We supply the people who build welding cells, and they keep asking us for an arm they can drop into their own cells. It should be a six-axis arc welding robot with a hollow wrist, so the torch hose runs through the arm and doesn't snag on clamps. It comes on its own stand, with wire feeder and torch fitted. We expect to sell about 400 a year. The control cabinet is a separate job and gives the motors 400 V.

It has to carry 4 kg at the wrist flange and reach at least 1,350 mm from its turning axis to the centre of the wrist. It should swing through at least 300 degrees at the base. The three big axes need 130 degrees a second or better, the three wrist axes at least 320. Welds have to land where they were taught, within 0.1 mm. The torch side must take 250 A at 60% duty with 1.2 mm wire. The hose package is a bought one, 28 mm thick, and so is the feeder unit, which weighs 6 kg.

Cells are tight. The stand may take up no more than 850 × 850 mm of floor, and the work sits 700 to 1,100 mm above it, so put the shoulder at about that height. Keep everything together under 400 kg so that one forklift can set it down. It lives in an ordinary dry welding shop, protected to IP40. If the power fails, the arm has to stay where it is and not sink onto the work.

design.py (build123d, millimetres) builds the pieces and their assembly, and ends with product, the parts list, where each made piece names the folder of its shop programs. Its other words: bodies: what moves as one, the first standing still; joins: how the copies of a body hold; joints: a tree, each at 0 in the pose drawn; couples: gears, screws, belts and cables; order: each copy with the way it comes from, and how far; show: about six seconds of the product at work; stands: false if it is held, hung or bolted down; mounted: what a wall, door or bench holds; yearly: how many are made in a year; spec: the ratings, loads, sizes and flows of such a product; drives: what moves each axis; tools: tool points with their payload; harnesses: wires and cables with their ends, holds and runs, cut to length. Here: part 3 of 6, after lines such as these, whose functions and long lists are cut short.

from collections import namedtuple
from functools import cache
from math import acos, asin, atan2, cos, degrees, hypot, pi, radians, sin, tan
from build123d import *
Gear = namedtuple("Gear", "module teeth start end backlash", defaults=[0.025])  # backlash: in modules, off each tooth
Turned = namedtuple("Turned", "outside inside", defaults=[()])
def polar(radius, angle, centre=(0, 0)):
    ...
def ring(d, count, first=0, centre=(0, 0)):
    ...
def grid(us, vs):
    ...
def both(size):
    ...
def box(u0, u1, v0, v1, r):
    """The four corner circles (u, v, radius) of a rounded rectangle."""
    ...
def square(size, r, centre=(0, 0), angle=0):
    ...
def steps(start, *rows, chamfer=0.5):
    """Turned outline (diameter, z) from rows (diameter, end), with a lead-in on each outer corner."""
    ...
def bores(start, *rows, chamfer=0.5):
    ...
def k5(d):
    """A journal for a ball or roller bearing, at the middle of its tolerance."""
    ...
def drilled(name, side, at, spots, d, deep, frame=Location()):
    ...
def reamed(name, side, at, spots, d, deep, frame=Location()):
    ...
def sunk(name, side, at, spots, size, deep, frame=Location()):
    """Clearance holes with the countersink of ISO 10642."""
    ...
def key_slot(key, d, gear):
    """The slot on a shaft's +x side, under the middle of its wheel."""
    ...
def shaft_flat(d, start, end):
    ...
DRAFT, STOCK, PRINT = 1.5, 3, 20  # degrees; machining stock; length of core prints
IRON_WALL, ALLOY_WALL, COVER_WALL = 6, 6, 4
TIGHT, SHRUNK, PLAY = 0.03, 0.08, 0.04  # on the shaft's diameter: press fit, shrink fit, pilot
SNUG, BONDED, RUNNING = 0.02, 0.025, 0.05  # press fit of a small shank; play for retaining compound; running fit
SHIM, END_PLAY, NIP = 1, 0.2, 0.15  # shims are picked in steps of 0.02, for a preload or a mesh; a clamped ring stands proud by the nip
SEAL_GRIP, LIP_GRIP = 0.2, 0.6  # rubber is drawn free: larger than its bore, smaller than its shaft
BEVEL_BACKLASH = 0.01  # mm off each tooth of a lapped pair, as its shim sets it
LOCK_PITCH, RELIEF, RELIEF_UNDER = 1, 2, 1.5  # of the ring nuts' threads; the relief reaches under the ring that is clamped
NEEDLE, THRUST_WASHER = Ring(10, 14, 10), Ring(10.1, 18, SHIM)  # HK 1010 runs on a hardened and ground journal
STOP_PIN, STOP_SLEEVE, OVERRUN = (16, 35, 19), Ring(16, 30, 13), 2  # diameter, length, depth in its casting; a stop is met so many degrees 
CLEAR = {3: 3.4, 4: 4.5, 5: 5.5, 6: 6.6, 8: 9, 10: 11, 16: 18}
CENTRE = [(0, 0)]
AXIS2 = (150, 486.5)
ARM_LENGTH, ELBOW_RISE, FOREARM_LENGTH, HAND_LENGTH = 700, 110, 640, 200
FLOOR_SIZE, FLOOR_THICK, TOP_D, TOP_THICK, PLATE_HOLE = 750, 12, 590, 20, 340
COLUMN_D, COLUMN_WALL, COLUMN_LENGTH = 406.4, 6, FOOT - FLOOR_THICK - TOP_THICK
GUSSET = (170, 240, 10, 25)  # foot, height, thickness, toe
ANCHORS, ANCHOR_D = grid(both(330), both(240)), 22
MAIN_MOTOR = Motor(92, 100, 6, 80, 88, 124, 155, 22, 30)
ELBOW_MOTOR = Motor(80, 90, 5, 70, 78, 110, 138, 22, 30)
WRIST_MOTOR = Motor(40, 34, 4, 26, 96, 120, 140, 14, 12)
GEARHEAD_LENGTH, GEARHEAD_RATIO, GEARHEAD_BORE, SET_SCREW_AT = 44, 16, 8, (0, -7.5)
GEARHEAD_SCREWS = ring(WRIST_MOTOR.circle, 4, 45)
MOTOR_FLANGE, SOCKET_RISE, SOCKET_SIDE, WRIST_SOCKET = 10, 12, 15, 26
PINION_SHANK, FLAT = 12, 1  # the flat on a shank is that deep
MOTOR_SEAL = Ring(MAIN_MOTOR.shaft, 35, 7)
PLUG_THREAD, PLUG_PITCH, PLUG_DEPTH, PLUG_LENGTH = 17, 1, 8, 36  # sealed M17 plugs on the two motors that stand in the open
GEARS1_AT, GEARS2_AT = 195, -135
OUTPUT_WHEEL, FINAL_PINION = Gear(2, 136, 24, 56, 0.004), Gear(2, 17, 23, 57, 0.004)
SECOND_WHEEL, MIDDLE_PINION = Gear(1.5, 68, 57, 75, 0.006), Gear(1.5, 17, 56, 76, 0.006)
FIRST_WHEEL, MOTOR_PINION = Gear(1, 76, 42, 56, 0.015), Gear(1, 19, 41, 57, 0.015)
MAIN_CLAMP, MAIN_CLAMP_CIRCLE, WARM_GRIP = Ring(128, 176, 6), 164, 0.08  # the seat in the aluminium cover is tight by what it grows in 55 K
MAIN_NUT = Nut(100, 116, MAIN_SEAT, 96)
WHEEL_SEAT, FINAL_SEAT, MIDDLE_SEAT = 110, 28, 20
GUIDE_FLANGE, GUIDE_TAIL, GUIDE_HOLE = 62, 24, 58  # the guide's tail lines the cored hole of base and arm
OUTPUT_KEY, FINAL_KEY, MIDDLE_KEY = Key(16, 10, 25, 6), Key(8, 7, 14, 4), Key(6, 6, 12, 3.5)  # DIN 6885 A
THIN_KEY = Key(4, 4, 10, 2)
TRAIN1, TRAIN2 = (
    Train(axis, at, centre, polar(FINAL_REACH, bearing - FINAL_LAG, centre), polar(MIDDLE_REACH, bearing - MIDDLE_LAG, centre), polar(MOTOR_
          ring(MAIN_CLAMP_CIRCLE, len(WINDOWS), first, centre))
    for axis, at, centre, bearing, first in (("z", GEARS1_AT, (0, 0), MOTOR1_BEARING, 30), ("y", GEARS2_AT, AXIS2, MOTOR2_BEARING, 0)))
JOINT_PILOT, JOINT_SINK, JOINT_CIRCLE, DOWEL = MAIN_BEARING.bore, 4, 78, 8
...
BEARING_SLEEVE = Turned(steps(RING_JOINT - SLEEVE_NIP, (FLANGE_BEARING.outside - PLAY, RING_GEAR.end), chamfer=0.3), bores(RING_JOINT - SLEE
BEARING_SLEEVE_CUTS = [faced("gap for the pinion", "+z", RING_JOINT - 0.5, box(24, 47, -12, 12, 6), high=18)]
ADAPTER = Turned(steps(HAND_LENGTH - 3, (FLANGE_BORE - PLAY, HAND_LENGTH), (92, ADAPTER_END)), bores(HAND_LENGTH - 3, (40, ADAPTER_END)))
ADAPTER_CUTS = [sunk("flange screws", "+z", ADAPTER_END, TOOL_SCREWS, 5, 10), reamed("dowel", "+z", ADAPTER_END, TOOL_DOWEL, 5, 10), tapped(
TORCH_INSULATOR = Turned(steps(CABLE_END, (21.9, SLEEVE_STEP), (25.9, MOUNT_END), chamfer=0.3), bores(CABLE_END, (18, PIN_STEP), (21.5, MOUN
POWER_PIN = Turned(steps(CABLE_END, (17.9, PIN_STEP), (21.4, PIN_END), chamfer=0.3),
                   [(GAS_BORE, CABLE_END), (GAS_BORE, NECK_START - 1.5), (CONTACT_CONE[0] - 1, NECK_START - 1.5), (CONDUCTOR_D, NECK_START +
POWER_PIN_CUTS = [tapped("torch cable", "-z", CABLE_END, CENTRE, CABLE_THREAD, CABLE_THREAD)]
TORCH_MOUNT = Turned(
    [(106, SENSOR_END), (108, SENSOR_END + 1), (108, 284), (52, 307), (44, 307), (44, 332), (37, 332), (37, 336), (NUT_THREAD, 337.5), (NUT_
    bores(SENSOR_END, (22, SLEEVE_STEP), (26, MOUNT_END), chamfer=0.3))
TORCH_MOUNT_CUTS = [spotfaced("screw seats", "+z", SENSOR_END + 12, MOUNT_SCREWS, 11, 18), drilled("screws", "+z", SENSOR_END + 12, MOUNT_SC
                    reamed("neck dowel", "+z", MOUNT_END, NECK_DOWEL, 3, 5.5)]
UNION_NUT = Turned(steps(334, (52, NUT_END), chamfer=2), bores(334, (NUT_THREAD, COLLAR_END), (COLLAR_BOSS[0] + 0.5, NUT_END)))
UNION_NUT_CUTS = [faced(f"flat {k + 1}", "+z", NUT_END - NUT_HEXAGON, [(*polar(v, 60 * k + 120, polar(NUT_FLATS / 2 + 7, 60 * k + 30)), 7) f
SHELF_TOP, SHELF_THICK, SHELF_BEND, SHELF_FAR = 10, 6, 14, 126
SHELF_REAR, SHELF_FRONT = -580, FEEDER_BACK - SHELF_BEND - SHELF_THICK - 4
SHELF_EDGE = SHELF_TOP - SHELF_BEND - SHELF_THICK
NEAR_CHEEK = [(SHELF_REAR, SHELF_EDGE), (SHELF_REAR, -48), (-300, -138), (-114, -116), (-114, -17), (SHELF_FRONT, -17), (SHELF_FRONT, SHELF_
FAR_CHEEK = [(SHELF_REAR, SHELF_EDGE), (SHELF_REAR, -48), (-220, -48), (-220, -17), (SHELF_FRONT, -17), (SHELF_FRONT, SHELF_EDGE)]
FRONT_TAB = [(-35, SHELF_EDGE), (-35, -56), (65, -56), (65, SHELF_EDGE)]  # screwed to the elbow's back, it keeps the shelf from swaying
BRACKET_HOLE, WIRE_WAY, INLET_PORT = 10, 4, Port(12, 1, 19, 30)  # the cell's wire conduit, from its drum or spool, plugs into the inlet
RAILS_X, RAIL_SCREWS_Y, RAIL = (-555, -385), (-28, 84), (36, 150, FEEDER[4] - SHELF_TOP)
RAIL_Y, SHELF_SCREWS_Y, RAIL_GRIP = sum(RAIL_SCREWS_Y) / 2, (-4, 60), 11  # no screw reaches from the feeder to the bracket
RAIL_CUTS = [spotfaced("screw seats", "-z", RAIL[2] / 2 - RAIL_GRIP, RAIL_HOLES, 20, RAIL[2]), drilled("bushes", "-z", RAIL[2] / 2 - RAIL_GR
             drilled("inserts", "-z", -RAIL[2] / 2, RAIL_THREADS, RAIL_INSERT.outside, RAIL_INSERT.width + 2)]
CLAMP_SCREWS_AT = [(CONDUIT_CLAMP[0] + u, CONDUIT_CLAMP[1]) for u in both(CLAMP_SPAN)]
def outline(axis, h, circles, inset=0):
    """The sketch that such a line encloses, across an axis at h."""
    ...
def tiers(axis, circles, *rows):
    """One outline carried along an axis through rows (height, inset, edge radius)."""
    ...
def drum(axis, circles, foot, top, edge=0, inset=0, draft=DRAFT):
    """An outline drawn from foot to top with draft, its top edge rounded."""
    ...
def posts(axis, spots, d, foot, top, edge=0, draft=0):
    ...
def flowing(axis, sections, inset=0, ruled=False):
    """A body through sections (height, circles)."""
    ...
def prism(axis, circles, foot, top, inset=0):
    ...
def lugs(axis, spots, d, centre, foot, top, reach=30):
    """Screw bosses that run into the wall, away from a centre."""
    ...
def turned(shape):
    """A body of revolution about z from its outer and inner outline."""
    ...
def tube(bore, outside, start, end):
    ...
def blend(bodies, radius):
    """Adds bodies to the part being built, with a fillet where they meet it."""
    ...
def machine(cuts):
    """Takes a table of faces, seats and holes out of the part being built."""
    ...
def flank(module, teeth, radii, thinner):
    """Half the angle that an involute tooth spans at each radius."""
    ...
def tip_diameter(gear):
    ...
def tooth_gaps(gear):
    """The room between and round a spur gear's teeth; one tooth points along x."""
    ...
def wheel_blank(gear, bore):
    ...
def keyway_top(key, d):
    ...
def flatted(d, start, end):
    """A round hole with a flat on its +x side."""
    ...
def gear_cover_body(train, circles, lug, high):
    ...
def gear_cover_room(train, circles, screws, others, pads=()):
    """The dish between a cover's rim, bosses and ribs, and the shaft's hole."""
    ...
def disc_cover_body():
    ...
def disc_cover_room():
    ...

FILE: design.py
def shoulder_cover_body():
    with BuildPart() as body:
        add(gear_cover_body(TRAIN2, SHOULDER, COVER_LUG, COVER_LUG_HIGH))
        add(drum("y", [(*polar(r, 90 - STOP2_ANGLE, AXIS2), STOP2_LUG) for r in (104, STOP2_REACH + 4)], GEARS2_AT + 1, GEARS2_AT - STOP2_HIGH, 3))
        blend(drum("y", STOP2_LEDGE, GEARS2_AT + 1, GEARS2_AT - LEDGE_HIGH, 2), 3)
    return body.part


def shoulder_cover_room():
    return gear_cover_room(TRAIN2, SHOULDER, SHOULDER_SCREWS, SHOULDER_DOWELS + SHOULDER_PLUGS, [[(u, v, r + 18) for u, v, r in STOP2_LEDGE]])  # a pad backs the ledge


def make_disc_cover():
    with BuildPart() as cover:
        add(disc_cover_body())
        add(disc_cover_room(), mode=Mode.SUBTRACT)
        machine(DISC_COVER_CUTS)
    return cover.part


def make_shoulder_cover():
    with BuildPart() as cover:
        add(shoulder_cover_body())
        add(shoulder_cover_room(), mode=Mode.SUBTRACT)
        machine(SHOULDER_COVER_CUTS)
    return cover.part


@cache
def cable_cover_body():
    with BuildPart() as body:
        add(drum("y", HOOD, HOOD_RIM - 2, HOOD_FACE, 10))
        add(posts("y", [HOOD_BLANK], 62, HOOD_FACE - 1, HOOD_FACE + 3, 2, 10))
    return body.part


def cable_cover_room():
    with BuildPart() as room:
        add(drum("y", HOOD, HOOD_RIM - 2, HOOD_FACE - HOOD_WALL, 5, HOOD_WALL))
        add(posts("y", HOOD_SCREWS, 18, HOOD_FACE - 2, MOTOR2_FACE + SPACER_LENGTH - 2, 0, 3), mode=Mode.SUBTRACT)
        add(posts("y", OUTLET_SCREWS, 14, HOOD_FACE - 2, HOOD_FACE - 10, 0, 3), mode=Mode.SUBTRACT)
        add(posts("y", [HOOD_OUTLET], HOOD_OUTLET_D + 1, HOOD_FACE - 12, HOOD_FACE + 10, 0, 2))
        for notch, deep in ((box(-40, 40, 290, 312, 4), 40), (box(-100, -70, 314, 342, 4), 16), (box(135, 200, 352, 388, 4), 0)):  # cable ways
            add(drum("y", notch, HOOD_RIM - 3, deep, 0, draft=2))
    return room.part


def make_cable_cover():
    with BuildPart() as cover:
        add(cable_cover_body())
        add(cable_cover_room(), mode=Mode.SUBTRACT)
        machine(HOOD_CUTS)
    return cover.part


def arm_section(half):
    """Flat outside and inside, bevelled flanks, and a bead along the parting."""
    corners = [(half - 26, ARM_OUTER + 14, 14), (half - 9, ARM_PARTING - 8, 8), (half - 8, ARM_PARTING, 8), (half - 20, ARM_INNER - 14, 14)]
    return corners + [(-x, y, r) for x, y, r in reversed(corners)]


@cache
def lower_arm_body():
    (_, foot_d, foot, foot_cap), (top, head_d, head, head_cap) = ARM_HUBS
    with BuildPart() as body:
        add(flowing("z", [(z, arm_section(half)) for z, half in ARM_ROWS]))
        blend([tiers("y", [(0, 0, foot_d / 2)], (foot + STOCK, 0, 0), (foot_cap + 3, 2, 4)), *posts("y", [(0, top)], head_d, head + STOCK, head_cap - STOCK, 0, DRAFT)], 12)
        add(posts("y", CENTRE, 148, foot_cap + 6, foot_cap - STOCK, 0, 5))
        add(posts("y", ARM_BOSSES, 27, ARM_OUTER + 22, ARM_OUTER - 7, 3, 5))
        add(posts("y", [CORE_PLUG_AT], 76, ARM_INNER - 4, ARM_INNER + 2, 1.5, 10))
        blend(drum("x", square(62, 9, ARM_BUFFER), 30, ARM_BUFFER_FACE), 4)
        blend(drum("y", BLADE, ARM_INNER - 1, ARM_INNER + BLADE_HIGH, 2), BLADE_ROOT)
        add(tiers("y", [(*DOG_AT, DOG_D / 2)], (ARM_PARTING + 2, 0, 5), (DOG_FACE + STOCK, 0, 0)))
        add(posts("y", ARM_PADS, 16, ARM_INNER - 2, ARM_INNER + 2.5, 1.5, 10))
    return body.part


@cache
def lower_arm_room():
    with BuildPart() as room:
        add(flowing("z", [(z, arm_section(half)) for z, half in ARM_ROWS], IRON_WALL - 0.5))
        for z, d, face, cap in ARM_HUBS:
            add(posts("y", [(0, z)], d - 8, face, face - ARM_FLANGE + 2), mode=Mode.SUBTRACT)
            add(posts("y", [(0, z)], d - 18, face - ARM_FLANGE + 2, cap + 13))
            add(posts("y", [(0, z)], 122, face, face - ARM_FLANGE - STOCK), mode=Mode.SUBTRACT)
            add(posts("y", [(0, z)], CAP_BORE - 2 * STOCK, cap + 20, cap - PRINT))
            add(posts("y", [(0, z)], GUIDE_HOLE, face + PRINT, face - 40))
        add(posts("y", ARM_BOSSES, 20, ARM_OUTER, ARM_OUTER + 14), mode=Mode.SUBTRACT)
        add(posts("x", [ARM_BUFFER], 22, ARM_BUFFER_FACE, ARM_BUFFER_FACE - 23), mode=Mode.SUBTRACT)
        add(drum("y", BLADE_PAD, ARM_INNER, ARM_INNER - BLADE_PAD_THICK, 4, draft=10), mode=Mode.SUBTRACT)
        add(posts("y", [CORE_PLUG_AT], CORE_PLUG.outside - 2 * STOCK, ARM_PARTING, ARM_INNER + PRINT))
    return room.part


def make_lower_arm():
    with BuildPart() as arm:
        add(lower_arm_body())
        add(lower_arm_room(), mode=Mode.SUBTRACT)
        machine(ARM_CUTS)
    return arm.part


@cache
def elbow_housing_body():
    with BuildPart() as body:
        add(flowing("y", ELBOW_ROWS, ruled=True))
        add(tiers("y", [(0, 0, 100)], (REDUCER_FACE - STOCK, 0, 0), (-84, 0, 14), (-50, 22, 0)))
        add(prism("x", BARREL, NOSE_JOINT - 1, 120, -4), mode=Mode.SUBTRACT)
        add(drum("x", BARREL, NOSE_JOINT + STOCK, BARREL_REAR, 14))
        add(posts("x", [AXIS4], REAR_SEAL.outside + 2, BARREL_REAR, -230, 0, 2), mode=Mode.SUBTRACT)
        blend(posts("y", FEEDER_BOSSES, 30, -58, FEEDER_SIDE - STOCK, 0, 3), 4)
        add(posts("x", REAR_BOSSES, 28, -203, FEEDER_BACK - STOCK, 0, 3))
        add([tiers("y", [(*polar(STOP3_REACH, angle), 16), (*polar(80, angle), 18)], (REDUCER_FACE - STOCK, 0, 0), (REDUCER_FACE + 28, 0.5, 5)) for angle in STOP3_ANGLES])
        blend(drum("x", box(-44, -4, -42, -18, 6), 40, 72, 4, draft=8), 4)
        add(tiers("y", [(30, -28, 5), (62, -28, 5), (36, 26, 5), (10, 26, 5)], (-37, 0, 3), (-27, 0, 3)))
    return body.part


@cache
def elbow_housing_room():
    rows = [(ELBOW_ROWS[0][0] + ALLOY_WALL, ELBOW_ROWS[0][1]), (ELBOW_ROWS[1][0] + 3, ELBOW_ROWS[1][1]), *ELBOW_ROWS[2:], (ELBOW_JOINT + PRINT, ELBOW_RIM)]
    with BuildPart() as room:
        add(flowing("y", rows, ALLOY_WALL, ruled=True))
        add(drum("z", MOTOR4_RELIEF, MOTOR4_ROOF - 4, MOTOR4_ROOF, draft=30))
        add(prism("x", BARREL, MOTOR4_FACE, 120, -4 - ALLOY_WALL), mode=Mode.SUBTRACT)
        add(posts("x", [AXIS4], TUBE_BEARING.outside + 12, 0, -230, 0, 2), mode=Mode.SUBTRACT)
        add(prism("y", square(86, 10, MOTOR3_AT, MOTOR3_BEARING), GEAR_WALL[0], MOTOR3_FACE + STOCK), mode=Mode.SUBTRACT)
        add(posts("y", [*ELBOW_BRACKETS, ELBOW_EARTH], 18, GEAR_WALL[0], ELBOW_POST + STOCK, 0, 1), mode=Mode.SUBTRACT)
        add(posts("x", REAR_BOSSES, 22, FEEDER_BACK, FEEDER_BACK + 26, 3, 3), mode=Mode.SUBTRACT)
        add(lugs("y", ELBOW_SCREWS, 14, (-90, -25), ELBOW_JOINT - 18, ELBOW_JOINT + PRINT + 1), mode=Mode.SUBTRACT)
        add(posts("y", CENTRE, REDUCER_SPIGOT - 2 * STOCK, REDUCER_FACE - PRINT, REDUCER_END))
        add(prism("y", [(0, 0, 68), (*MOTOR3_AT, 16)], REDUCER_END - 1, GEAR_WALL[0]))
        add(posts("y", CENTRE, TUBE_SEAL.bore + 4, GEAR_WALL[0] - 1, MOTOR3_FACE + 5))
        add(posts("y", [MOTOR3_AT], 28, GEAR_WALL[0] - 1, MOTOR3_FACE + 5))
        add(posts("y", [MOTOR3_AT], ELBOW_MOTOR.pilot - 8, GEAR_WALL[1] + 3, MOTOR3_FACE + 5))
        add(posts("x", [AXIS4], tip_diameter(TRANSFER_WHEEL) + 6, WHEEL4_FLOOR, NOSE_JOINT + PRINT))
        add(posts("x", [MOTOR4_AT], 46, MOTOR4_FACE + SPIGOT_LENGTH + 1, NOSE_JOINT + PRINT))
        add(posts("x", [AXIS4], REAR_SEAL.outside - 2 * STOCK, 0, BARREL_REAR - PRINT))
        add(prism("z", box(-24, 7, -13, 13, 6), 0, 42))
        add(CABLE_PORT * tube(0, PORT_D, -42, 10))
    return room.part


def make_elbow_housing():
    with BuildPart() as housing:
        add(elbow_housing_body())
        add(elbow_housing_room(), mode=Mode.SUBTRACT)
        machine(ELBOW_CUTS)
    return housing.part


def elbow_dome(wall):
    with BuildPart() as dome:
        add(flowing("y", [(ELBOW_JOINT + GASKET - STOCK, ELBOW_RIM), (ELBOW_JOINT + 12 - wall / 2, [(u, v, r - 0.5) for u, v, r in ELBOW_RIM]), (ELBOW_END - wall, ELBOW_CROWN)], wall, ruled=True))
        add(drum("y", ELBOW_BEAD, ELBOW_JOINT + 14, ELBOW_END + 4 - wall, 3 * (not wall), wall, 8))
    return dome.part


@cache
def elbow_cover_body():
    return elbow_dome(0)


def elbow_cover_room():
    with BuildPart() as room:
        add(elbow_dome(COVER_WALL + 0.5))
        add(lugs("y", ELBOW_SCREWS, 21, (-90, -25), ELBOW_JOINT - STOCK, ELBOW_END), mode=Mode.SUBTRACT)
    return room.part


def make_elbow_cover():
    with BuildPart() as cover:
        add(elbow_cover_body())
        add(elbow_cover_room(), mode=Mode.SUBTRACT)
        machine(ELBOW_COVER_CUTS)
    return cover.part


@cache
def nose_body():
    with BuildPart() as body:
        add(drum("x", BARREL, NOSE_JOINT - STOCK, NOSE_JOINT + 20, 6, draft=3))
        blend(drum("x", [(*AXIS4, 71), (0, 50, 16)], NOSE_JOINT + 10, NOSE_END + 2, 5, draft=6), 3)
    return body.part


def nose_room():
    return posts("x", [AXIS4], FRONT_SEAL.outside - STOCK, NOSE_JOINT - STOCK, NOSE_END + PRINT, 0, DRAFT)[0]


def make_nose():
    with BuildPart() as nose:
        add(nose_body())
        add(nose_room(), mode=Mode.SUBTRACT)
        machine([*NOSE_CUTS, NOSE_PORT])
    return nose.part


def beam_section(outer, inner, half, crest, r):
    return [(outer - 2, 2 - half, 2), (outer - 2, half - 2, 2), (inner + r, crest - r, r), (inner + r, r - crest, r)]


def hose_scoop(wall):
    """The hollow in front of the root, which bares the ring of screws."""
    return tiers("x", [(0, 0, BEAM_INNER - 0.5 + wall), (-60, 0, 80 + wall)], (ROOT_END - 2 * wall, 0, 0), (340, 0, 0))

@cache
def forearm_body():
    with BuildPart() as body:
        add(flowing("x", [(x, beam_section(BEAM_JOINT + STOCK, *row)) for x, *row in BEAM_ROWS], ruled=True))
        add(hose_scoop(0), mode=Mode.SUBTRACT)
        add(posts("x", CENTRE, ROOT_D, ROOT_START - STOCK, ROOT_END, 10, 0.3))
        add(tiers("x", WRIST_FLANGE, (488, 1, 1), (BEAM_END + STOCK, 0, 0)))
        blend(drum("y", box(510, 530, -31, 31, 6), BEAM_INNER + 3, GUIDE_LUG, 2), 3)
        add(posts("x", WRIST_EARS, EAR_D, BEAM_END - WRIST_GRIP - STOCK, BEAM_END + STOCK))
        add(tiers("x", [(BEAM_INNER + 1, 0, 2.5)], (325, 0, 1), (512, 0, 0)))
        add(tiers("x", [(1.2 - ROOT_D / 2, 0, 2.5)], (ROOT_START + 2, 0, 1), (ROOT_END - 12, 0, 1)))
        add([drum("z", [(*spot, 9)], 40, face, 2, draft=8) for spot, face in TOP_PADS.items()] + posts("z", LOW_PADS, 18, -44, -PAD_FACE, 2, 8))
        add([drum("x", scallop, ROOT_END + 1, ROOT_END - 10, 3, draft=8) for scallop in ROOT_SCALLOPS], mode=Mode.SUBTRACT)
        add(posts("z", [(508, 80)], 30, 44, 49.5, 0.8, 8))
    return body.part


@cache
def forearm_room():
    rows = [(BEAM_ROWS[0][0] + 6, *BEAM_ROWS[0][1:]), *BEAM_ROWS[1:-1], (BEAM_END - 18, *BEAM_ROWS[-1][1:])]
    with BuildPart() as room:
        add(flowing("x", [(x, beam_section(115, *row)) for x, *row in rows], ALLOY_WALL - 1, ruled=True))
        add(hose_scoop(ALLOY_WALL - 1), mode=Mode.SUBTRACT)
        add(posts("x", CENTRE, ROOT_D - 2, ROOT_START, ROOT_END), mode=Mode.SUBTRACT)
        add([prism("y", [(x, z, 6), (x, 1.4 * z, 9)], BEAM_JOINT - 18, 120) for x, z in SIDE_SCREWS], mode=Mode.SUBTRACT)
        add(prism("y", box(MOTOR6_FACE + 2, MOTOR6_FACE + 36, -22, 22, 8), BEAM_INNER, BRACKET_FLOOR + STOCK), mode=Mode.SUBTRACT)
        add(posts("y", [FOREARM_EARTH], 16, BEAM_INNER - 6, BRACKET_FLOOR + STOCK, 0, 3), mode=Mode.SUBTRACT)
        add([drum("z", [(*spot, 6.5)], face, face - 16, draft=3) for spot, face in TOP_PADS.items()], mode=Mode.SUBTRACT)
        add(posts("x", CENTRE, ROOT_D - 11, ROOT_START - PRINT, TUBE_END - STOCK, 4))
        add(posts("x", CENTRE, LINER_MOUTH - STOCK, TUBE_END - 10, ROOT_END + PRINT))
        add(prism("y", box(130, 205, -34, 34, 14), 30, 80))
        add(posts("x", [TIE_BAR], 8, 120, 215), mode=Mode.SUBTRACT)
        add(prism("x", box(*both(STOP4_LUG / 2), STOP4_REACH - 4, ROOT_D / 2, 1), ROOT_START - STOCK, ROOT_START + 9), mode=Mode.SUBTRACT)
        add(posts("x", grid([56], both(38)), EAR_D, 476, BEAM_END), mode=Mode.SUBTRACT)
        add([prism("x", box(93, 120, *sorted((side * 25, side * 60)), 4), 486, BEAM_END) for side in (-1, 1)], mode=Mode.SUBTRACT)
        add([prism("x", opening, BEAM_END - 30, BEAM_END + PRINT) for opening in (box(53.5, 96, -33, 33, 5), box(80, 109, -22, 22, 4))])
    return room.part


def make_forearm():
    with BuildPart() as forearm:
        add(forearm_body())
        add(forearm_room(), mode=Mode.SUBTRACT)
        machine(FOREARM_CUTS)
    return forearm.part


def side_cover_form(wall):
    rim = BEAM_JOINT - STOCK
    with BuildPart() as form:
        add(drum("y", SIDE_COVER, rim, SIDE_FACE - wall, 9 - wall, wall, 3))
        blend(drum("y", box(114, 212, -46, 46, 12), SIDE_FACE - 3 - wall, SIDE_FACE + 5 - wall, 3, wall, 20), 2 * (not wall))
        blend(drum("y", box(312, 470, -33, 33, 12), SIDE_FACE - 3 - wall, SIDE_FACE + 4 - wall, 3, wall, 20), 2 * (not wall))
    return form.part


@cache
def side_cover_body():
    return side_cover_form(0)


def side_cover_room():
    with BuildPart() as room:
        add(side_cover_form(COVER_WALL))
        add(posts("y", SIDE_SCREWS, 19, SIDE_FACE + 6, BEAM_JOINT - STOCK - 1, 0, 2), mode=Mode.SUBTRACT)
        add(drum("y", box(470, 500, -8, 8, 2), BEAM_JOINT - STOCK, DRIVE6_Y + 8, draft=3))  # way for the roll shaft
    return room.part


def make_side_cover():
    with BuildPart() as cover:
        add(side_cover_body())
        add(side_cover_room(), mode=Mode.SUBTRACT)
        machine(SIDE_COVER_CUTS)
    return cover.part


@cache
def wrist_housing_body():
    with BuildPart() as body:
        add(flowing("x", [(BEAM_END - STOCK, WRIST_FLANGE), (BEAM_END + 16, WRIST_FLANGE), (580, box(55, 115, -46, 46, 14)), (625, box(55, 114, -38, 38, 14))], ruled=True))
        add(posts("x", WRIST_EARS, EAR_D, BEAM_END - STOCK, BEAM_END + 19, 3))
        add(posts("y", [(570, 14)], 18, 110, 117.5, 1, 8))
        add([drum("z", box(558, 584, *span, 6), side * 52, side * 36, 3, draft=5) for span in ((60, 79), (93, 109)) for side in (-1, 1)], mode=Mode.SUBTRACT)
        add(tiers("y", [(*AXIS5, DRUM_R)], (DRUM_START - STOCK, 1, 0), (DRUM_RIB, 0, 0), (DRUM_END + STOCK, 2.5, 0)))
        blend(tiers("y", [(*AXIS5, DRUM_R + 2.5), (560, 40, 9), (560, -40, 9)], (DRUM_RIB - 3, 0, 2), (DRUM_RIB + 3, 0, 2)), 2)
    return body.part


@cache
def wrist_housing_room():
    with BuildPart() as room:
        add(posts("y", [AXIS5], DRUM_BORE - 5, DRUM_START - PRINT, DRUM_END + PRINT))
    return room.part


def make_wrist_housing():
    with BuildPart() as housing:
        add(wrist_housing_body())
        add(wrist_housing_room(), mode=Mode.SUBTRACT)
        machine(WRIST_HOUSING_CUTS)
    return housing.part


def pinion_bulge(foot, top):
    return drum("x", [(43, -29, 7), (53, -21, 7), (53, 21, 7), (43, 29, 7), (30, 24, 7), (30, -24, 7)], foot, top, 3)


def ring_lug(y, z, share=1, r=7):
    return [(share * y, share * z, r), ((share - 0.25) * y, (share - 0.25) * z, r + 5)]


@cache
def wrist_body_body():
    with BuildPart() as body:
        add(posts("y", CENTRE, HAND_DISC, HAND_RIM, HAND_FACE, 5, 8))
        blend(flowing("x", [(x, box(y0, y1, -half, half, 8)) for x, y0, y1, half in HAND_ROWS]), 4)
        blend(posts("x", CENTRE, RING_D, RING_JOINT + 2, RING_REAR - 2, 3, DRAFT), 3)
        blend([pinion_bulge(RING_JOINT + 2, RING_REAR - 9), *(drum("x", ring_lug(*spot), RING_JOINT + 2, RING_JOINT - RING_LUG, 1) for spot in RING_REAR_SCREWS)], 1.5)
        add(tiers("y", [(0, 0, CLAMP_RING.outside / 2)], (HAND_RIM - 11, 7, 0), (HAND_RIM - 5, 0, 2), (HAND_RIM + 2, 0, 0)))
        add(posts("y", CENTRE, HAND_BOSS + 4, HAND_RIM, DRUM_START + 2))
        add([drum("y", HAND_BROW, HAND_RIM - 12, HAND_FACE, 2, draft=5), tiers("z", HAND_RIB, (-4, 0, 1.5), (4, 0, 1.5))])
        add(drum("y", HAND_POCKET, HAND_FACE - 1, HAND_FACE + 2, draft=15), mode=Mode.SUBTRACT)
        add(posts("x", CENTRE, 52, RING_REAR - 20, RING_JOINT + 5), mode=Mode.SUBTRACT)
    return body.part


def make_wrist_body():
    with BuildPart() as wrist:
        add(wrist_body_body())
        machine(WRIST_BODY_CUTS)
    return wrist.part


@cache
def ring_housing_body():
    with BuildPart() as body:
        add(posts("x", CENTRE, RING_D + 1, RING_JOINT - 2, RING_END + 2, 0, 1.2))
        blend(pinion_bulge(RING_JOINT - 2, RING_JOINT + 22), 2)
        add([flowing("x", [(x, ring_lug(*spot, share, r)) for x, share, r in RING_RAMP], ruled=True) for spot in RING_REAR_SCREWS])
    return body.part


def ring_housing_room():
    return posts("x", CENTRE, 72, RING_JOINT - 2, RING_END + 10, 0, DRAFT)[0]


def make_ring_housing():
    with BuildPart() as housing:
        add(ring_housing_body())
        add(ring_housing_room(), mode=Mode.SUBTRACT)
        machine(RING_HOUSING_CUTS)
    return housing.part


@cache
def wing_cover_body():
    return drum("z", WING_PAD, -2, 13, 3, 2, 8)


def wing_cover_room():
    return drum("z", WING_WINDOW, -2, 9, 3, draft=5)


def make_wing_cover():
    with BuildPart() as cover:
        add(wing_cover_body())
        add(wing_cover_room(), mode=Mode.SUBTRACT)
        machine(WING_COVER_CUTS)
    return cover.part


# ---------------------------------------------------------------- turned pieces, each about its z
def turned_piece(shape, cuts=(), gear=None, nut=None):
    with BuildPart() as piece:
        add(turned(shape))
        if gear:
            add(tooth_gaps(gear), mode=Mode.SUBTRACT)
        if nut:
            add(tube(nut.thread - 2 * LOCK_PITCH, nut.outside, *sorted(thread_relief(nut))), mode=Mode.SUBTRACT)
        machine(cuts)
    return piece.part


def thread_relief(nut):
    """Where the groove behind a ring nut's thread starts and ends."""
    onward = 1 if nut.face > nut.back else -1
    return nut.face + onward * (RELIEF_UNDER - RELIEF), nut.face + onward * RELIEF_UNDER


def ring_nut(nut):
    """Its outline, and the holes for a pin spanner."""
    start, end = sorted((nut.face, nut.back))
    return (Turned(steps(start, (nut.outside, end), chamfer=0.3), bores(start, (nut.thread, end), chamfer=0.1)),
            [drilled("spanner holes", "+z", end, ring((nut.thread + nut.outside) / 2, 4, 45), round((nut.outside - nut.thread) / 4), end - start + 1)])


def keyed_wheel(gear, bore, key, cuts=()):
    with BuildPart() as wheel:
        add(turned(wheel_blank(gear, bore)))
        machine(cuts)
        with BuildSketch(Plane.XY.offset(gear.start)):
            Rectangle(keyway_top(key, bore), key.width, align=(Align.MIN, Align.CENTER))
        extrude(amount=gear.end - gear.start, mode=Mode.SUBTRACT)
        add(tooth_gaps(gear), mode=Mode.SUBTRACT)
    return wheel.part


def make_output_shaft():
    return turned_piece(OUTPUT_SHAFT, OUTPUT_SHAFT_CUTS, nut=MAIN_NUT)


def make_main_nut():
    return turned_piece(*ring_nut(MAIN_NUT))


def make_output_wheel():
    return keyed_wheel(OUTPUT_WHEEL, WHEEL_SEAT, OUTPUT_KEY, OUTPUT_WHEEL_CUTS)


def make_final_shaft():
    return turned_piece(FINAL_SHAFT, FINAL_SHAFT_CUTS, FINAL_PINION)


def make_second_wheel():
    return keyed_wheel(SECOND_WHEEL, FINAL_SEAT, FINAL_KEY)


def make_middle_shaft():
    return turned_piece(MIDDLE_SHAFT, MIDDLE_SHAFT_CUTS, MIDDLE_PINION)


def make_first_wheel():
    return keyed_wheel(FIRST_WHEEL, MIDDLE_SEAT, MIDDLE_KEY)


def make_motor_pinion():
    return turned_piece(MOTOR_STEM, MOTOR_STEM_CUTS, MOTOR_PINION)


def make_elbow_pinion():
    return turned_piece(ELBOW_STEM, ELBOW_STEM_CUTS, ELBOW_PINION)


def make_tube_pinion():
    return turned_piece(TUBE_STEM, TUBE_STEM_CUTS, TUBE_PINION)


def make_motor_spigot():
    return turned_piece(MOTOR_SPIGOT, MOTOR_SPIGOT_CUTS)


def make_transfer_wheel():
    return keyed_wheel(TRANSFER_WHEEL, TRANSFER_SEAT, THIN_KEY)


def make_cable_guide():
    return turned_piece(CABLE_GUIDE)


def make_calibration_pin():
    return turned_piece(SYNC_POST)


def make_stop_rod():
    return turned_piece(STOP_ROD, STOP_ROD_CUTS)


def make_arm_cap():
    floor, start, end = CAP_GROOVE
    with BuildPart() as cap:
        add(turned(ARM_CAP))
        add(tube(floor, CAP_BORE, start, end), mode=Mode.SUBTRACT)
    return cap.part


def make_seal_ring():
    return turned_piece(SEAL_RING, SEAL_RING_CUTS)


def make_elbow_tube():
    return turned_piece(ELBOW_TUBE)


def make_forearm_tube():
    return turned_piece(AXIS4_TUBE, AXIS4_TUBE_CUTS, nut=TUBE_NUT)


def make_tube_nut():
    return turned_piece(*ring_nut(TUBE_NUT))


def make_rear_spacer():
    return turned_piece(REAR_SPACER_TUBE)


def make_tube_spacer():
    return turned_piece(SPACER_TUBE)


def make_hose_liner():
    return turned_piece(HOSE_LINER)


def make_wrist_hub():
    return turned_piece(WRIST_HUB, WRIST_HUB_CUTS)


def make_through_shaft():
    return turned_piece(THROUGH_SHAFT, THROUGH_SHAFT_CUTS)


def make_roll_sleeve():
    return turned_piece(ROLL_SLEEVE)


def make_pinion_spacer():
    return turned_piece(PINION_SPACER)


def make_roll_shaft():
    return turned_piece(DRIVE6_SHAFT, DRIVE6_SHAFT_CUTS)


def make_hand_shaft():
    return turned_piece(HAND_SHAFT, HAND_SHAFT_CUTS)


def make_pinion_collar():
    return turned_piece(PINION_COLLAR)


def make_hand_pinion():
    with BuildPart() as pinion:
        add(tube(0, tip_diameter(HAND_PINION), HAND_PINION.start, HAND_PINION.end))
        add([flatted(HAND_PINION_BORE, HAND_PINION.start, HAND_PINION.end), tooth_gaps(HAND_PINION)], mode=Mode.SUBTRACT)
    return pinion.part


def make_wrist_cap():
    return turned_piece(WRIST_CAP, WRIST_CAP_CUTS)


def make_flange():
    return turned_piece(FLANGE, FLANGE_CUTS, nut=FLANGE_NUT)


def make_flange_nut():
    return turned_piece(*ring_nut(FLANGE_NUT))


def make_ring_gear():
    return keyed_wheel(RING_GEAR, GEAR_SEAT, THIN_KEY)


def make_bearing_sleeve():
    return turned_piece(BEARING_SLEEVE, BEARING_SLEEVE_CUTS)


def make_adapter_ring():
    return turned_piece(ADAPTER, ADAPTER_CUTS)


def make_torch_mount():
    return turned_piece(TORCH_MOUNT, TORCH_MOUNT_CUTS)


def make_union_nut():
    return turned_piece(UNION_NUT, UNION_NUT_CUTS)


def make_power_pin():
    return turned_piece(POWER_PIN, POWER_PIN_CUTS)


def make_torch_insulator():
    return turned_piece(TORCH_INSULATOR)


# ---------------------------------------------------------------- sheet, tube and rubber
def blank(circles, *holes, windows=()):
    """A flat piece's sketch: its outline, less rows of holes (diameter, places) and windows."""
    with BuildSketch() as flat:
        add(outline("z", 0, circles))
        for d, spots in holes:
            with Locations(*spots):
                Circle(d / 2, mode=Mode.SUBTRACT)
        for window in windows:
            add(outline("z", 0, window), mode=Mode.SUBTRACT)
    return flat.face()


def plate(sketch, thick, cuts=()):
    with BuildPart() as piece:
        extrude(sketch, thick, dir=(0, 0, 1))
        machine(cuts)
    return piece.part


def floor_plate_blank():
    return blank(square(FLOOR_SIZE, 20), (PLATE_HOLE, CENTRE), (ANCHOR_D, ANCHORS))


def make_floor_plate():
    return plate(floor_plate_blank(), FLOOR_THICK)


def top_plate_blank():
    return blank([(0, 0, TOP_D / 2)], (PLATE_HOLE, CENTRE))


def make_top_plate():
    return plate(top_plate_blank(), TOP_THICK, TOP_PLATE_CUTS)


def make_column():
    with BuildPart() as column:
        with BuildSketch():
            Circle(COLUMN_D / 2)
            Circle(COLUMN_D / 2 - COLUMN_WALL, mode=Mode.SUBTRACT)
        extrude(amount=COLUMN_LENGTH)
    return column.part


def gusset_blank():
    foot, height, _, toe = GUSSET
    with BuildSketch() as flat:
        Polygon((12, 0), (foot, 0), (foot, toe), (toe, height), (0, height), (0, 12), align=None)
    return flat.face()


def make_gusset():
    return plate(gusset_blank(), GUSSET[2])


def lid_blank():
    return blank(LID, (CLEAR[6], LID_SCREWS))


def make_base_lid():
    return plate(lid_blank(), LID_THICK)


def connector_plate_blank():
    u, v = BUTTONS_AT
    return blank(REAR_PLATE, (CLEAR[6], REAR_SCREWS), (20.4, [SIGNAL_AT]), *((port.thread + 0.4, [spot]) for port, spot in PORTS), windows=[box(u - 52, u + 52, v - 11.5, v + 11.5, 2)])


def make_connector_plate():
    return plate(connector_plate_blank(), REAR_THICK, CONNECTOR_PLATE_CUTS)


def ring_blank(size):
    return blank([(0, 0, size.outside / 2)], (size.bore, CENTRE))


def make_main_clamp_ring():
    return plate(ring_blank(MAIN_CLAMP), MAIN_CLAMP.width, MAIN_CLAMP_CUTS)


def crown_shim_blank():
    return blank([(0, 0, CROWN_SHIM.outside / 2)], (CROWN_SHIM.bore, CENTRE), (CLEAR[3], CROWN_SCREWS + CROWN_DOWELS))


def make_crown_shim():
    return plate(crown_shim_blank(), SHIM)


def make_tube_shim():
    return plate(ring_blank(TUBE_SHIM), SHIM)


def make_clamp_ring():
    return plate(ring_blank(CLAMP_RING), CLAMP_RING.width, CLAMP_RING_CUTS)


def motor_plate_blank():
    return blank(box(-20, 20, -32, 32, 5), (WRIST_MOTOR.pilot + 0.3, CENTRE), (CLEAR[4], [(0, z) for _, z in PLATE5_SCREWS]))


def make_motor_plate():
    return plate(motor_plate_blank(), PLATE_THICK, MOTOR_PLATE_CUTS)

def gasket_blank():
    with BuildSketch() as flat:
        add(outline("z", 0, ELBOW_RIM))
        add(outline("z", 0, ELBOW_RIM, ALLOY_WALL + 1), mode=Mode.SUBTRACT)
        with Locations(*ELBOW_SCREWS):
            Circle(10.5)
            Circle(CLEAR[5] / 2, mode=Mode.SUBTRACT)
    return flat.face()


def make_elbow_gasket():
    return plate(gasket_blank(), GASKET_SHEET)


def bent_angle(size):
    """A strip with one bend: its foot lies on z = 0 and its leg rises at x = back."""
    with BuildPart() as angle:
        with BuildSketch(Plane.XZ) as side:
            inner = size.back - size.thick
            Polygon((size.toe, 0), (size.back, 0), (size.back, size.high), (inner, size.high), (inner, size.thick), (size.toe, size.thick), align=None)
            fillet(side.vertices().sort_by_distance((size.back, 0))[0], 2 * size.thick)
            fillet(side.vertices().sort_by_distance((inner, size.thick))[0], size.thick)
        extrude(amount=size.wide / 2, both=True)
    return angle.part


def make_cable_bracket():
    with BuildPart() as bracket:
        add(bent_angle(CABLE_BRACKET))
        machine(CABLE_BRACKET_CUTS)
        with BuildSketch(Plane.YZ):
            with Locations(*grid(both(CABLE_BRACKET.wide / 2), [TIE_HEIGHT])):
                Circle(TIE_NOTCH)
            with Locations((0, TIE_EYE[0])):
                Circle(TIE_EYE[1] / 2)
        extrude(amount=CABLE_BRACKET.back, mode=Mode.SUBTRACT)
    return bracket.part


def carrier_blank():
    """An upright strip with a foot, notched and pierced for three ties."""
    half = CARRIER_WIDE / 2
    with BuildSketch() as flat:
        Polygon((CARRIER_TOE, SHOE_FOOT), (half, SHOE_FOOT), (half, CARRIER_TOP), (-half, CARRIER_TOP), (-half, SHOE_TOP), (CARRIER_TOE, SHOE_TOP), align=None)
        fillet(flat.vertices(), 4)
        with Locations(*(polar(side, slope + 90, spot) for spot, slope in CARRIER_TIES for side in both(half)), *SHOE_SCREWS):
            Circle(CLEAR[6] / 2, mode=Mode.SUBTRACT)
    return flat.face()


def make_cable_carrier():
    return plate(carrier_blank(), CARRIER_THICK, CARRIER_CUTS)


def shoe_blank():
    with BuildPart() as blank:
        with Locations((SHOE_AT[0], CARRIER_FACE, SHOE_FOOT)):
            Box(SHOE_D, SHOE_D + 2 * TRUNK, SHOE_TOP - SHOE_FOOT, align=(Align.CENTER, Align.MIN, Align.MIN))
    return blank.part


def make_spiral_shoe():
    with BuildPart() as shoe:
        add(shoe_blank())
        machine(SHOE_CUTS)
    return shoe.part


def make_heel_pad():
    return turned_piece(HEEL_PAD, HEEL_PAD_CUTS)


def make_motor_bracket():
    with BuildPart() as bracket:
        add(bent_angle(MOTOR_BRACKET))
        with Locations(*((0, z) for _, z in BRACKET6_SCREWS)):
            Cylinder(CLEAR[4] / 2, 10, mode=Mode.SUBTRACT)
        with BuildSketch(Plane.YZ):
            with Locations((0, DRIVE6_Y - BRACKET_FLOOR)):
                Circle(WRIST_MOTOR.pilot / 2 + 0.15)
        extrude(amount=MOTOR_BRACKET.back, mode=Mode.SUBTRACT)
        machine(MOTOR_BRACKET_CUTS)
    return bracket.part


def cheek(corners, d, holes):
    with BuildSketch() as flat:
        Polygon(*corners, align=None)
        fillet([v for v in flat.vertices() if v.Y < SHELF_EDGE - 1], 5)
        with Locations(*holes):
            Circle(d / 2, mode=Mode.SUBTRACT)
    return flat.face()


def make_feeder_bracket():
    near = FEEDER_SIDE - SHELF_THICK
    with BuildPart() as bracket:
        with BuildSketch(Plane.YZ.offset(SHELF_REAR)):
            with Locations(((near + SHELF_FAR) / 2, SHELF_TOP - 50)):
                RectangleRounded(SHELF_FAR - near, 100, SHELF_BEND + SHELF_THICK)
                RectangleRounded(SHELF_FAR - near - 2 * SHELF_THICK, 100 - 2 * SHELF_THICK, SHELF_BEND, mode=Mode.SUBTRACT)
            split(bisect_by=Plane.XZ.offset(-SHELF_EDGE), keep=Keep.BOTTOM)
        extrude(amount=SHELF_FRONT - SHELF_REAR)
        with BuildSketch(Plane.XZ.offset(-FRONT_TAB[0][0])):
            with Locations((FEEDER_BACK - 50, SHELF_TOP - 50)):
                RectangleRounded(100, 100, SHELF_BEND + SHELF_THICK)
                RectangleRounded(100 - 2 * SHELF_THICK, 100 - 2 * SHELF_THICK, SHELF_BEND, mode=Mode.SUBTRACT)
            with Locations((SHELF_FRONT, SHELF_EDGE)):
                Rectangle(50, 50, align=Align.MIN, mode=Mode.INTERSECT)
        extrude(amount=FRONT_TAB[-1][0] - FRONT_TAB[0][0], dir=(0, 1, 0))
        extrude(Plane.YZ.offset(FEEDER_BACK) * cheek(FRONT_TAB, BRACKET_HOLE, REAR_BOSSES), SHELF_THICK, dir=(-1, 0, 0))
        extrude(Plane.XZ.offset(-near) * cheek(NEAR_CHEEK, BRACKET_HOLE, FEEDER_BOSSES), SHELF_THICK, dir=(0, 1, 0))
        extrude(Plane.XZ.offset(-SHELF_FAR) * cheek(FAR_CHEEK, CLEAR[6], CLAMP_SCREWS_AT), SHELF_THICK, dir=(0, -1, 0))
        with Locations(*grid(RAILS_X, SHELF_SCREWS_Y)):
            Cylinder(CLEAR[6] / 2, 2 * SHELF_TOP, mode=Mode.SUBTRACT)
    return bracket.part


def make_insulating_rail():
    with BuildPart() as rail:
        Box(*RAIL)
        machine(RAIL_CUTS)
    return rail.part


def make_stop_block():
    with BuildPart() as block:
        with BuildSketch(Plane.XY.offset(BLOCK_FOOT)):
            Rectangle(BLOCK_WIDE, BLOCK_LONG)
        extrude(amount=BLOCK_TOP - BLOCK_FOOT)
        machine(STOP_BLOCK_CUTS)
    return block.part


def make_buffer():
    side, high, floor = BUFFER
    with BuildPart() as buffer:
        add(drum("z", square(side, 9), 0, high, 4, draft=5))
        add(posts("z", CENTRE, 20, high, floor, 1, 3), mode=Mode.SUBTRACT)
        add(posts("z", CENTRE, BUSH_HOLE, floor, 0, 0, 1), mode=Mode.SUBTRACT)
    return buffer.part


def make_shoulder_buffer():
    with BuildPart() as buffer:
        add(drum("y", STOP2_BUFFER, ARM_INNER, ARM_INNER + STOP2_THICK, 2))
        add(drum("y", BLADE, ARM_INNER - 1, ARM_INNER + STOP2_THICK, inset=BLADE_GRIP), mode=Mode.SUBTRACT)
        fillet(faces().sort_by(Axis.Y)[0].inner_wires()[0].edges(), BLADE_ROOT + 1)
    return buffer.part


def make_measurement_board():
    return plate(blank(box(*both(BOARD[0] / 2), *both(BOARD[1] / 2), BOARD_CORNER), (4.3, BOARD_HOLES)), BOARD_THICK)


# ---------------------------------------------------------------- bought parts
HEADS = {3: (5.5, 2.5), 4: (7, 3), 5: (8.5, 4), 6: (10, 5), 8: (13, 6), 10: (16, 8), 16: (24, 14)}  # diameter, key


def socketed(profile, flats, deep):
    with BuildPart() as piece:
        add(turned(Turned(profile)))
        with BuildSketch(Plane.XY.offset(profile[-1][1])):
            RegularPolygon(flats / 2, 6, major_radius=False)
        extrude(amount=-deep, mode=Mode.SUBTRACT)
    return piece.part


@cache
def make_screw(name):
    """ISO 4762 cap screw or ISO 10642 countersunk screw."""
    standard, size = name.split(" M")
    d, length = map(int, size.split("x"))
    head, flats = HEADS[d]
    tip = [(d - min(1.2, 0.24 * d), -length), (d, min(0.6, 0.12 * d) - length)]
    if standard == "ISO10642":
        return socketed(tip + [(d, -0.62 * d), (2.24 * d, 0)], flats - 0.75, 0.44 * d)
    return socketed(tip + [(d, 0), (head, 0), (head, 0.9 * d), (head - 0.2 * d, d)], flats, 0.55 * d)


def make_set_screw():
    """ISO 4026 M4 x 4."""
    return socketed([(2.5, -4), (4, -3.25), (4, 0)], 2, 2)


def make_oil_plug():
    return socketed([(11, -10), (12, -9.5), (12, 0), (17, 0), (17, 3)], 6, 6)


def make_breather_plug():
    """A hexagon plug whose bore opens sideways under a cap."""
    with BuildPart() as plug:
        add(turned(Turned(steps(-10, (12, 0), (11, 10), (16, 14)))))
        with BuildSketch():
            RegularPolygon(8.5, 6, major_radius=False)
        extrude(amount=7)
        add([tube(0, 4, -10, 10), *posts("x", [(0, 8.5)], 0.8, -6, 6)], mode=Mode.SUBTRACT)
    return plug.part


def make_dowel(d, length):
    return turned(Turned(steps(0, (d, length), chamfer=d / 10)))


def make_key(key):
    with BuildPart() as piece:
        with BuildSketch(Plane.YZ):
            SlotOverall(key.length, key.width, rotation=90)
        extrude(amount=key.height)
    return piece.part


def make_spacer():
    with BuildPart() as spacer:
        with BuildSketch():
            RegularPolygon(5, 6, major_radius=False)
        extrude(amount=SPACER_LENGTH)
        add(tube(0, 6, -9, 0))
        add(tube(0, 6, SPACER_LENGTH - 14, SPACER_LENGTH), mode=Mode.SUBTRACT)
    return spacer.part


def make_race(size, outer):
    """One ring of a bearing, standing on z = 0."""
    between = size.bore + (0.32 if size.bore < 50 else 0.45) * (size.outside - size.bore)
    if outer:
        return turned(Turned(steps(0, (size.outside, size.width), chamfer=0.3), [(between + 0.1, 0), (between + 0.1, size.width)]))
    return turned(Turned([(between, 0), (between, size.width)], bores(0, (size.bore, size.width), chamfer=0.3)))


def make_seal(size):
    """Case, web and lip; the open side looks toward +z."""
    d, outside, width = size
    wall = (outside - d) / 4
    with BuildPart() as seal:
        add(turned(Turned(steps(0, (outside + SEAL_GRIP, width), chamfer=0.4), [(d + 1, 0), (d - LIP_GRIP, 0.7 * width), (d + 1, width)])))
        add(tube(d + 1.3 * wall, outside - 1.2 * wall, 0.3 * width, width), mode=Mode.SUBTRACT)
    return seal.part


def make_v_ring():
    d, outside, width = V_RING
    return turned(Turned([(outside - 6, 0), (outside - 2, width - 4), (outside - 8, width - 3), (outside, width - 1), (outside, width)], [(d - 2 * LIP_GRIP, 0), (d - 2 * LIP_GRIP, width - 3), (outside - 4, width)]))


def make_sealing_cap(size):
    return turned(Turned(steps(0, (size.outside + SEAL_GRIP, size.width)), bores(0, (size.outside - 6, 4), (0, size.width))))


def make_o_ring(bore, cord):
    return Torus((bore + cord) / 2, cord / 2)


def make_needle_bearing():
    """The drawn cup is over size, and its seat presses it to size and holds it."""
    return turned(Turned(steps(0, (NEEDLE.outside + TIGHT, NEEDLE.width), chamfer=0.3), bores(0, (NEEDLE.bore + PLAY, NEEDLE.width), chamfer=0.3)))


def make_stop_sleeve():
    return turned(Turned(steps(0, (STOP_SLEEVE.outside, STOP_SLEEVE.width), chamfer=1), bores(0, (STOP_SLEEVE.bore - SEAL_GRIP, STOP_SLEEVE.width))))


def make_port_grommet():
    return turned(Turned(steps(0, (PORT_GROMMET.outside + SEAL_GRIP, PORT_GROMMET.width)), bores(0, (PORT_GROMMET.bore, PORT_GROMMET.width), chamfer=1.5)))


def make_motor_plug():
    """Thread, coupling ring, hood and cable gland."""
    return turned(Turned(steps(1 - PLUG_DEPTH, (PLUG_THREAD, 0), (22, 11), (19, PLUG_LENGTH - 8), (16, PLUG_LENGTH), chamfer=1)))


def make_bush(grip):
    return turned(Turned(steps(0, (10, grip), (18, grip + BUSH_HEAD), chamfer=0.2), bores(0, (CLEAR[6], grip + BUSH_HEAD), chamfer=0.2)))


def motor_frame(motor, start, end):
    """A length of motor housing, with its corners drawn in for the screws."""
    with BuildPart() as frame:
        add(tiers("z", square(motor.square, motor.square / 7), (start, 0, 0), (end, 0, 1)))
        if motor is not WRIST_MOTOR:
            add(lugs("z", ring(motor.circle, 4, 45), 2.4 * motor.screw, (0, 0), start, end), mode=Mode.SUBTRACT)
    return frame.part


def socket_box(motor, y, start, end, mouth):
    """A plug housing on a motor's +x side, open toward the flange."""
    with BuildPart() as housing:
        add(drum("x", box(y - 12, y + 12, start, end, 3), motor.square / 3, motor.square / 2 + 2 * SOCKET_RISE, 3, draft=0))
        with Locations((motor.square / 2 + SOCKET_RISE, y, start)):
            if motor is MAIN_MOTOR:
                Cylinder(PLUG_THREAD / 2, 2 * PLUG_DEPTH, mode=Mode.SUBTRACT)
            else:
                Box(*mouth, mode=Mode.SUBTRACT)
    return housing.part


def make_stator(motor):
    with BuildPart() as stator:
        add(motor_frame(motor, 0, motor.stator))
        add(prism("z", square(motor.square, 9), 0, MOTOR_FLANGE))
        add(tube(0, motor.pilot - PLAY, -3, 0))
        add(posts("z", ring(motor.circle, 4, 45), CLEAR[motor.screw], 0, MOTOR_FLANGE), mode=Mode.SUBTRACT)
        add([tube(0, MOTOR_SEAL.outside, -3, MOTOR_SEAL.width - 3), tube(0, motor.shaft + 0.1, -3, 16), tube(0, 0.55 * motor.square, 16, motor.stator)], mode=Mode.SUBTRACT)
    return stator.part


def make_rotor(motor):
    with BuildPart() as rotor:
        add(turned(Turned(steps(-motor.nose, (motor.shaft, 20), (0.55 * motor.square - 1, motor.stator - 4), (14, motor.length - 8)))))
        add(flatted(PINION_SHANK, -motor.nose, 21 - motor.nose), mode=Mode.SUBTRACT)
    return rotor.part


def make_brake(motor):
    with BuildPart() as brake:
        add(motor_frame(motor, motor.stator, motor.brake))
        if motor is not WRIST_MOTOR:
            add(socket_box(motor, -SOCKET_SIDE, motor.stator, motor.brake, (10, 14.2, 19)))
        add(tube(0, 6.1 if motor is WRIST_MOTOR else 14.1, motor.stator, motor.brake), mode=Mode.SUBTRACT)
    return brake.part


def make_resolver(motor):
    with BuildPart() as resolver:
        add(posts("z", CENTRE, 0.85 * motor.square, motor.brake, motor.length, 4))
        if motor is not WRIST_MOTOR:
            add(socket_box(motor, SOCKET_SIDE, motor.brake, motor.length - 2, (7.3, 13.3, 13)))
        add(tube(0, 6.1 if motor is WRIST_MOTOR else 14.1, motor.brake, motor.length - 6), mode=Mode.SUBTRACT)
    return resolver.part


def make_gearhead():
    with BuildPart() as case:
        add(turned(Turned(steps(-2, (WRIST_MOTOR.pilot - PLAY, 0), (WRIST_MOTOR.square, GEARHEAD_LENGTH)), bores(-2, (WRIST_MOTOR.shaft + 0.1, 12), (27, GEARHEAD_LENGTH)))))
        add(posts("z", GEARHEAD_SCREWS, 4, 0, 9), mode=Mode.SUBTRACT)
    return case.part


def make_gearhead_output():
    with BuildPart() as carrier:
        add(turned(Turned(steps(-WRIST_MOTOR.nose, (WRIST_MOTOR.shaft, 12), (26, 34)))))
        add(flatted(GEARHEAD_BORE, -WRIST_MOTOR.nose, 5), mode=Mode.SUBTRACT)
        add(posts("x", [SET_SCREW_AT], 4, 0, WRIST_MOTOR.shaft), mode=Mode.SUBTRACT)
    return carrier.part


def make_wrist_stator():
    motor = WRIST_MOTOR
    with BuildPart() as stator:
        add(motor_frame(motor, GEARHEAD_LENGTH, motor.stator))
        add(drum("x", box(-16, 16, motor.stator - 18, motor.stator - 2, 2), 18, 31, 1, draft=0))
        for y, wide in ((-8, 10.3), (7, 13.3)):
            with Locations((WRIST_SOCKET, y, motor.stator - 2)):
                Box(7.3, wide, 13, mode=Mode.SUBTRACT)
        add(tube(0, 22, GEARHEAD_LENGTH, motor.stator), mode=Mode.SUBTRACT)
    return stator.part


def make_wrist_rotor():
    return turned(Turned(steps(34.5, (10, 50), (21, WRIST_MOTOR.stator - 4), (6, WRIST_MOTOR.length - 8))))


def make_reducer_case():
    with BuildPart() as case:
        add(turned(Turned(steps(REDUCER_RIM, (REDUCER_FLANGE, REDUCER_FACE), (REDUCER_SPIGOT - PLAY, REDUCER_END)), bores(REDUCER_RIM, (120.1, REDUCER_END)))))
        add(posts("z", REDUCER_SCREWS, CLEAR[6], REDUCER_RIM, REDUCER_FACE), mode=Mode.SUBTRACT)
    return case.part


def make_reducer_output():
    face = ARM_HEAD - JOINT_SINK
    with BuildPart() as output:
        add(turned(Turned(steps(face, (JOINT_PILOT - PLAY, ARM_HEAD + 0.5), (REDUCER_OUTPUT, REDUCER_RIM - 0.5), (120, REDUCER_END)), bores(face, (TUBE_SEAL.bore, REDUCER_RIM), (52, REDUCER_FACE), (60, REDUCER_FACE + 10), (52, REDUCER_END)))))
        add(posts("z", JOINT_SCREWS, 10, face, face + 21) + posts("z", JOINT_DOWEL, DOWEL, face, face + 10), mode=Mode.SUBTRACT)
    return output.part


def make_reducer_input():
    end = WHEEL3_AT + TRANSFER_WHEEL.end
    shape = Turned(steps(REDUCER_RIM + 1, (51.9, REDUCER_FACE + 0.05), (59, REDUCER_FACE + 9.95), (51.9, REDUCER_END + 1), (66, WHEEL3_AT), (TRANSFER_SEAT + TIGHT, end)), bores(REDUCER_RIM + 1, (42, end)))
    return turned_piece(shape, [key_slot(THIN_KEY, TRANSFER_SEAT, Gear(1, 0, WHEEL3_AT, end))])


def toothed_cone(gear, hub):
    """A straight bevel gear with its apex at the origin and a tooth toward +x; hub is the outline behind the teeth."""
    cone, reach = atan2(gear.teeth, gear.mate), gear.module * hypot(gear.teeth, gear.mate) / 2
    teeth, small = gear.teeth / cos(cone), 1 - gear.face / reach

    def on_back_cone(rise, across=0):
        return Vector(sin(cone), 0, cos(cone)) * reach + Vector(rise * cos(cone), across, -rise * sin(cone)) * gear.module

    radii = [teeth / 2 + rise for rise in (-1.6, -0.5, 0.2, 0.9)]
    side = [polar(r, half) for r, half in zip(radii, flank(1, teeth, radii, BEVEL_BACKLASH / gear.module))]
    corners = [on_back_cone(u - teeth / 2, v) for u, v in [(u, -v) for u, v in side] + side[::-1]]
    root = on_back_cone(-1.25)
    with BuildPart() as bevel:
        add(turned(Turned([(2 * root.X * small, root.Z * small), (2 * root.X, root.Z), *hub])))
        tooth = Solid.make_loft([Wire.make_polygon([p * part for p in corners]) for part in (small + 0.005, 0.995)], True)
        with PolarLocations(0, gear.teeth):
            add(tooth)
    return bevel.part


def make_crown_gear():
    with BuildPart() as crown:
        add(toothed_cone(CROWN, [(74, CROWN.back - 1), (CROWN.hub, CROWN.back)]))
        add([tube(0, CROWN_BORE, 0, CROWN.back), tube(0, CROWN_SHIM.outside + 1, 0, CROWN_SEAT + SHIM - DRIVE5_Y)], mode=Mode.SUBTRACT)
        machine([sunk("screws", "+z", CROWN.back, CROWN_SCREWS, 3, 7), reamed("dowels", "+z", CROWN.back, CROWN_DOWELS, 3, 7)])
    return crown.part


def make_bevel_pinion():
    """The pinion is of one piece with its shank, which reaches into the gearhead."""
    back, nose = CROWN_PINION.back, FOREARM_LENGTH - MOTOR5_FACE - WRIST_MOTOR.nose
    shank = steps(39, (CROWN_PINION.hub, back), (k5(PINION_BEARING.bore), back + DRIVE_PITCH + PINION_BEARING.width + 1), (11, nose), (GEARHEAD_BORE - BONDED, nose + 16), chamfer=0.3)
    with BuildPart() as pinion:
        add(toothed_cone(CROWN_PINION, shank))
        machine([shaft_flat(GEARHEAD_BORE, nose, nose + 18)])
    return pinion.part
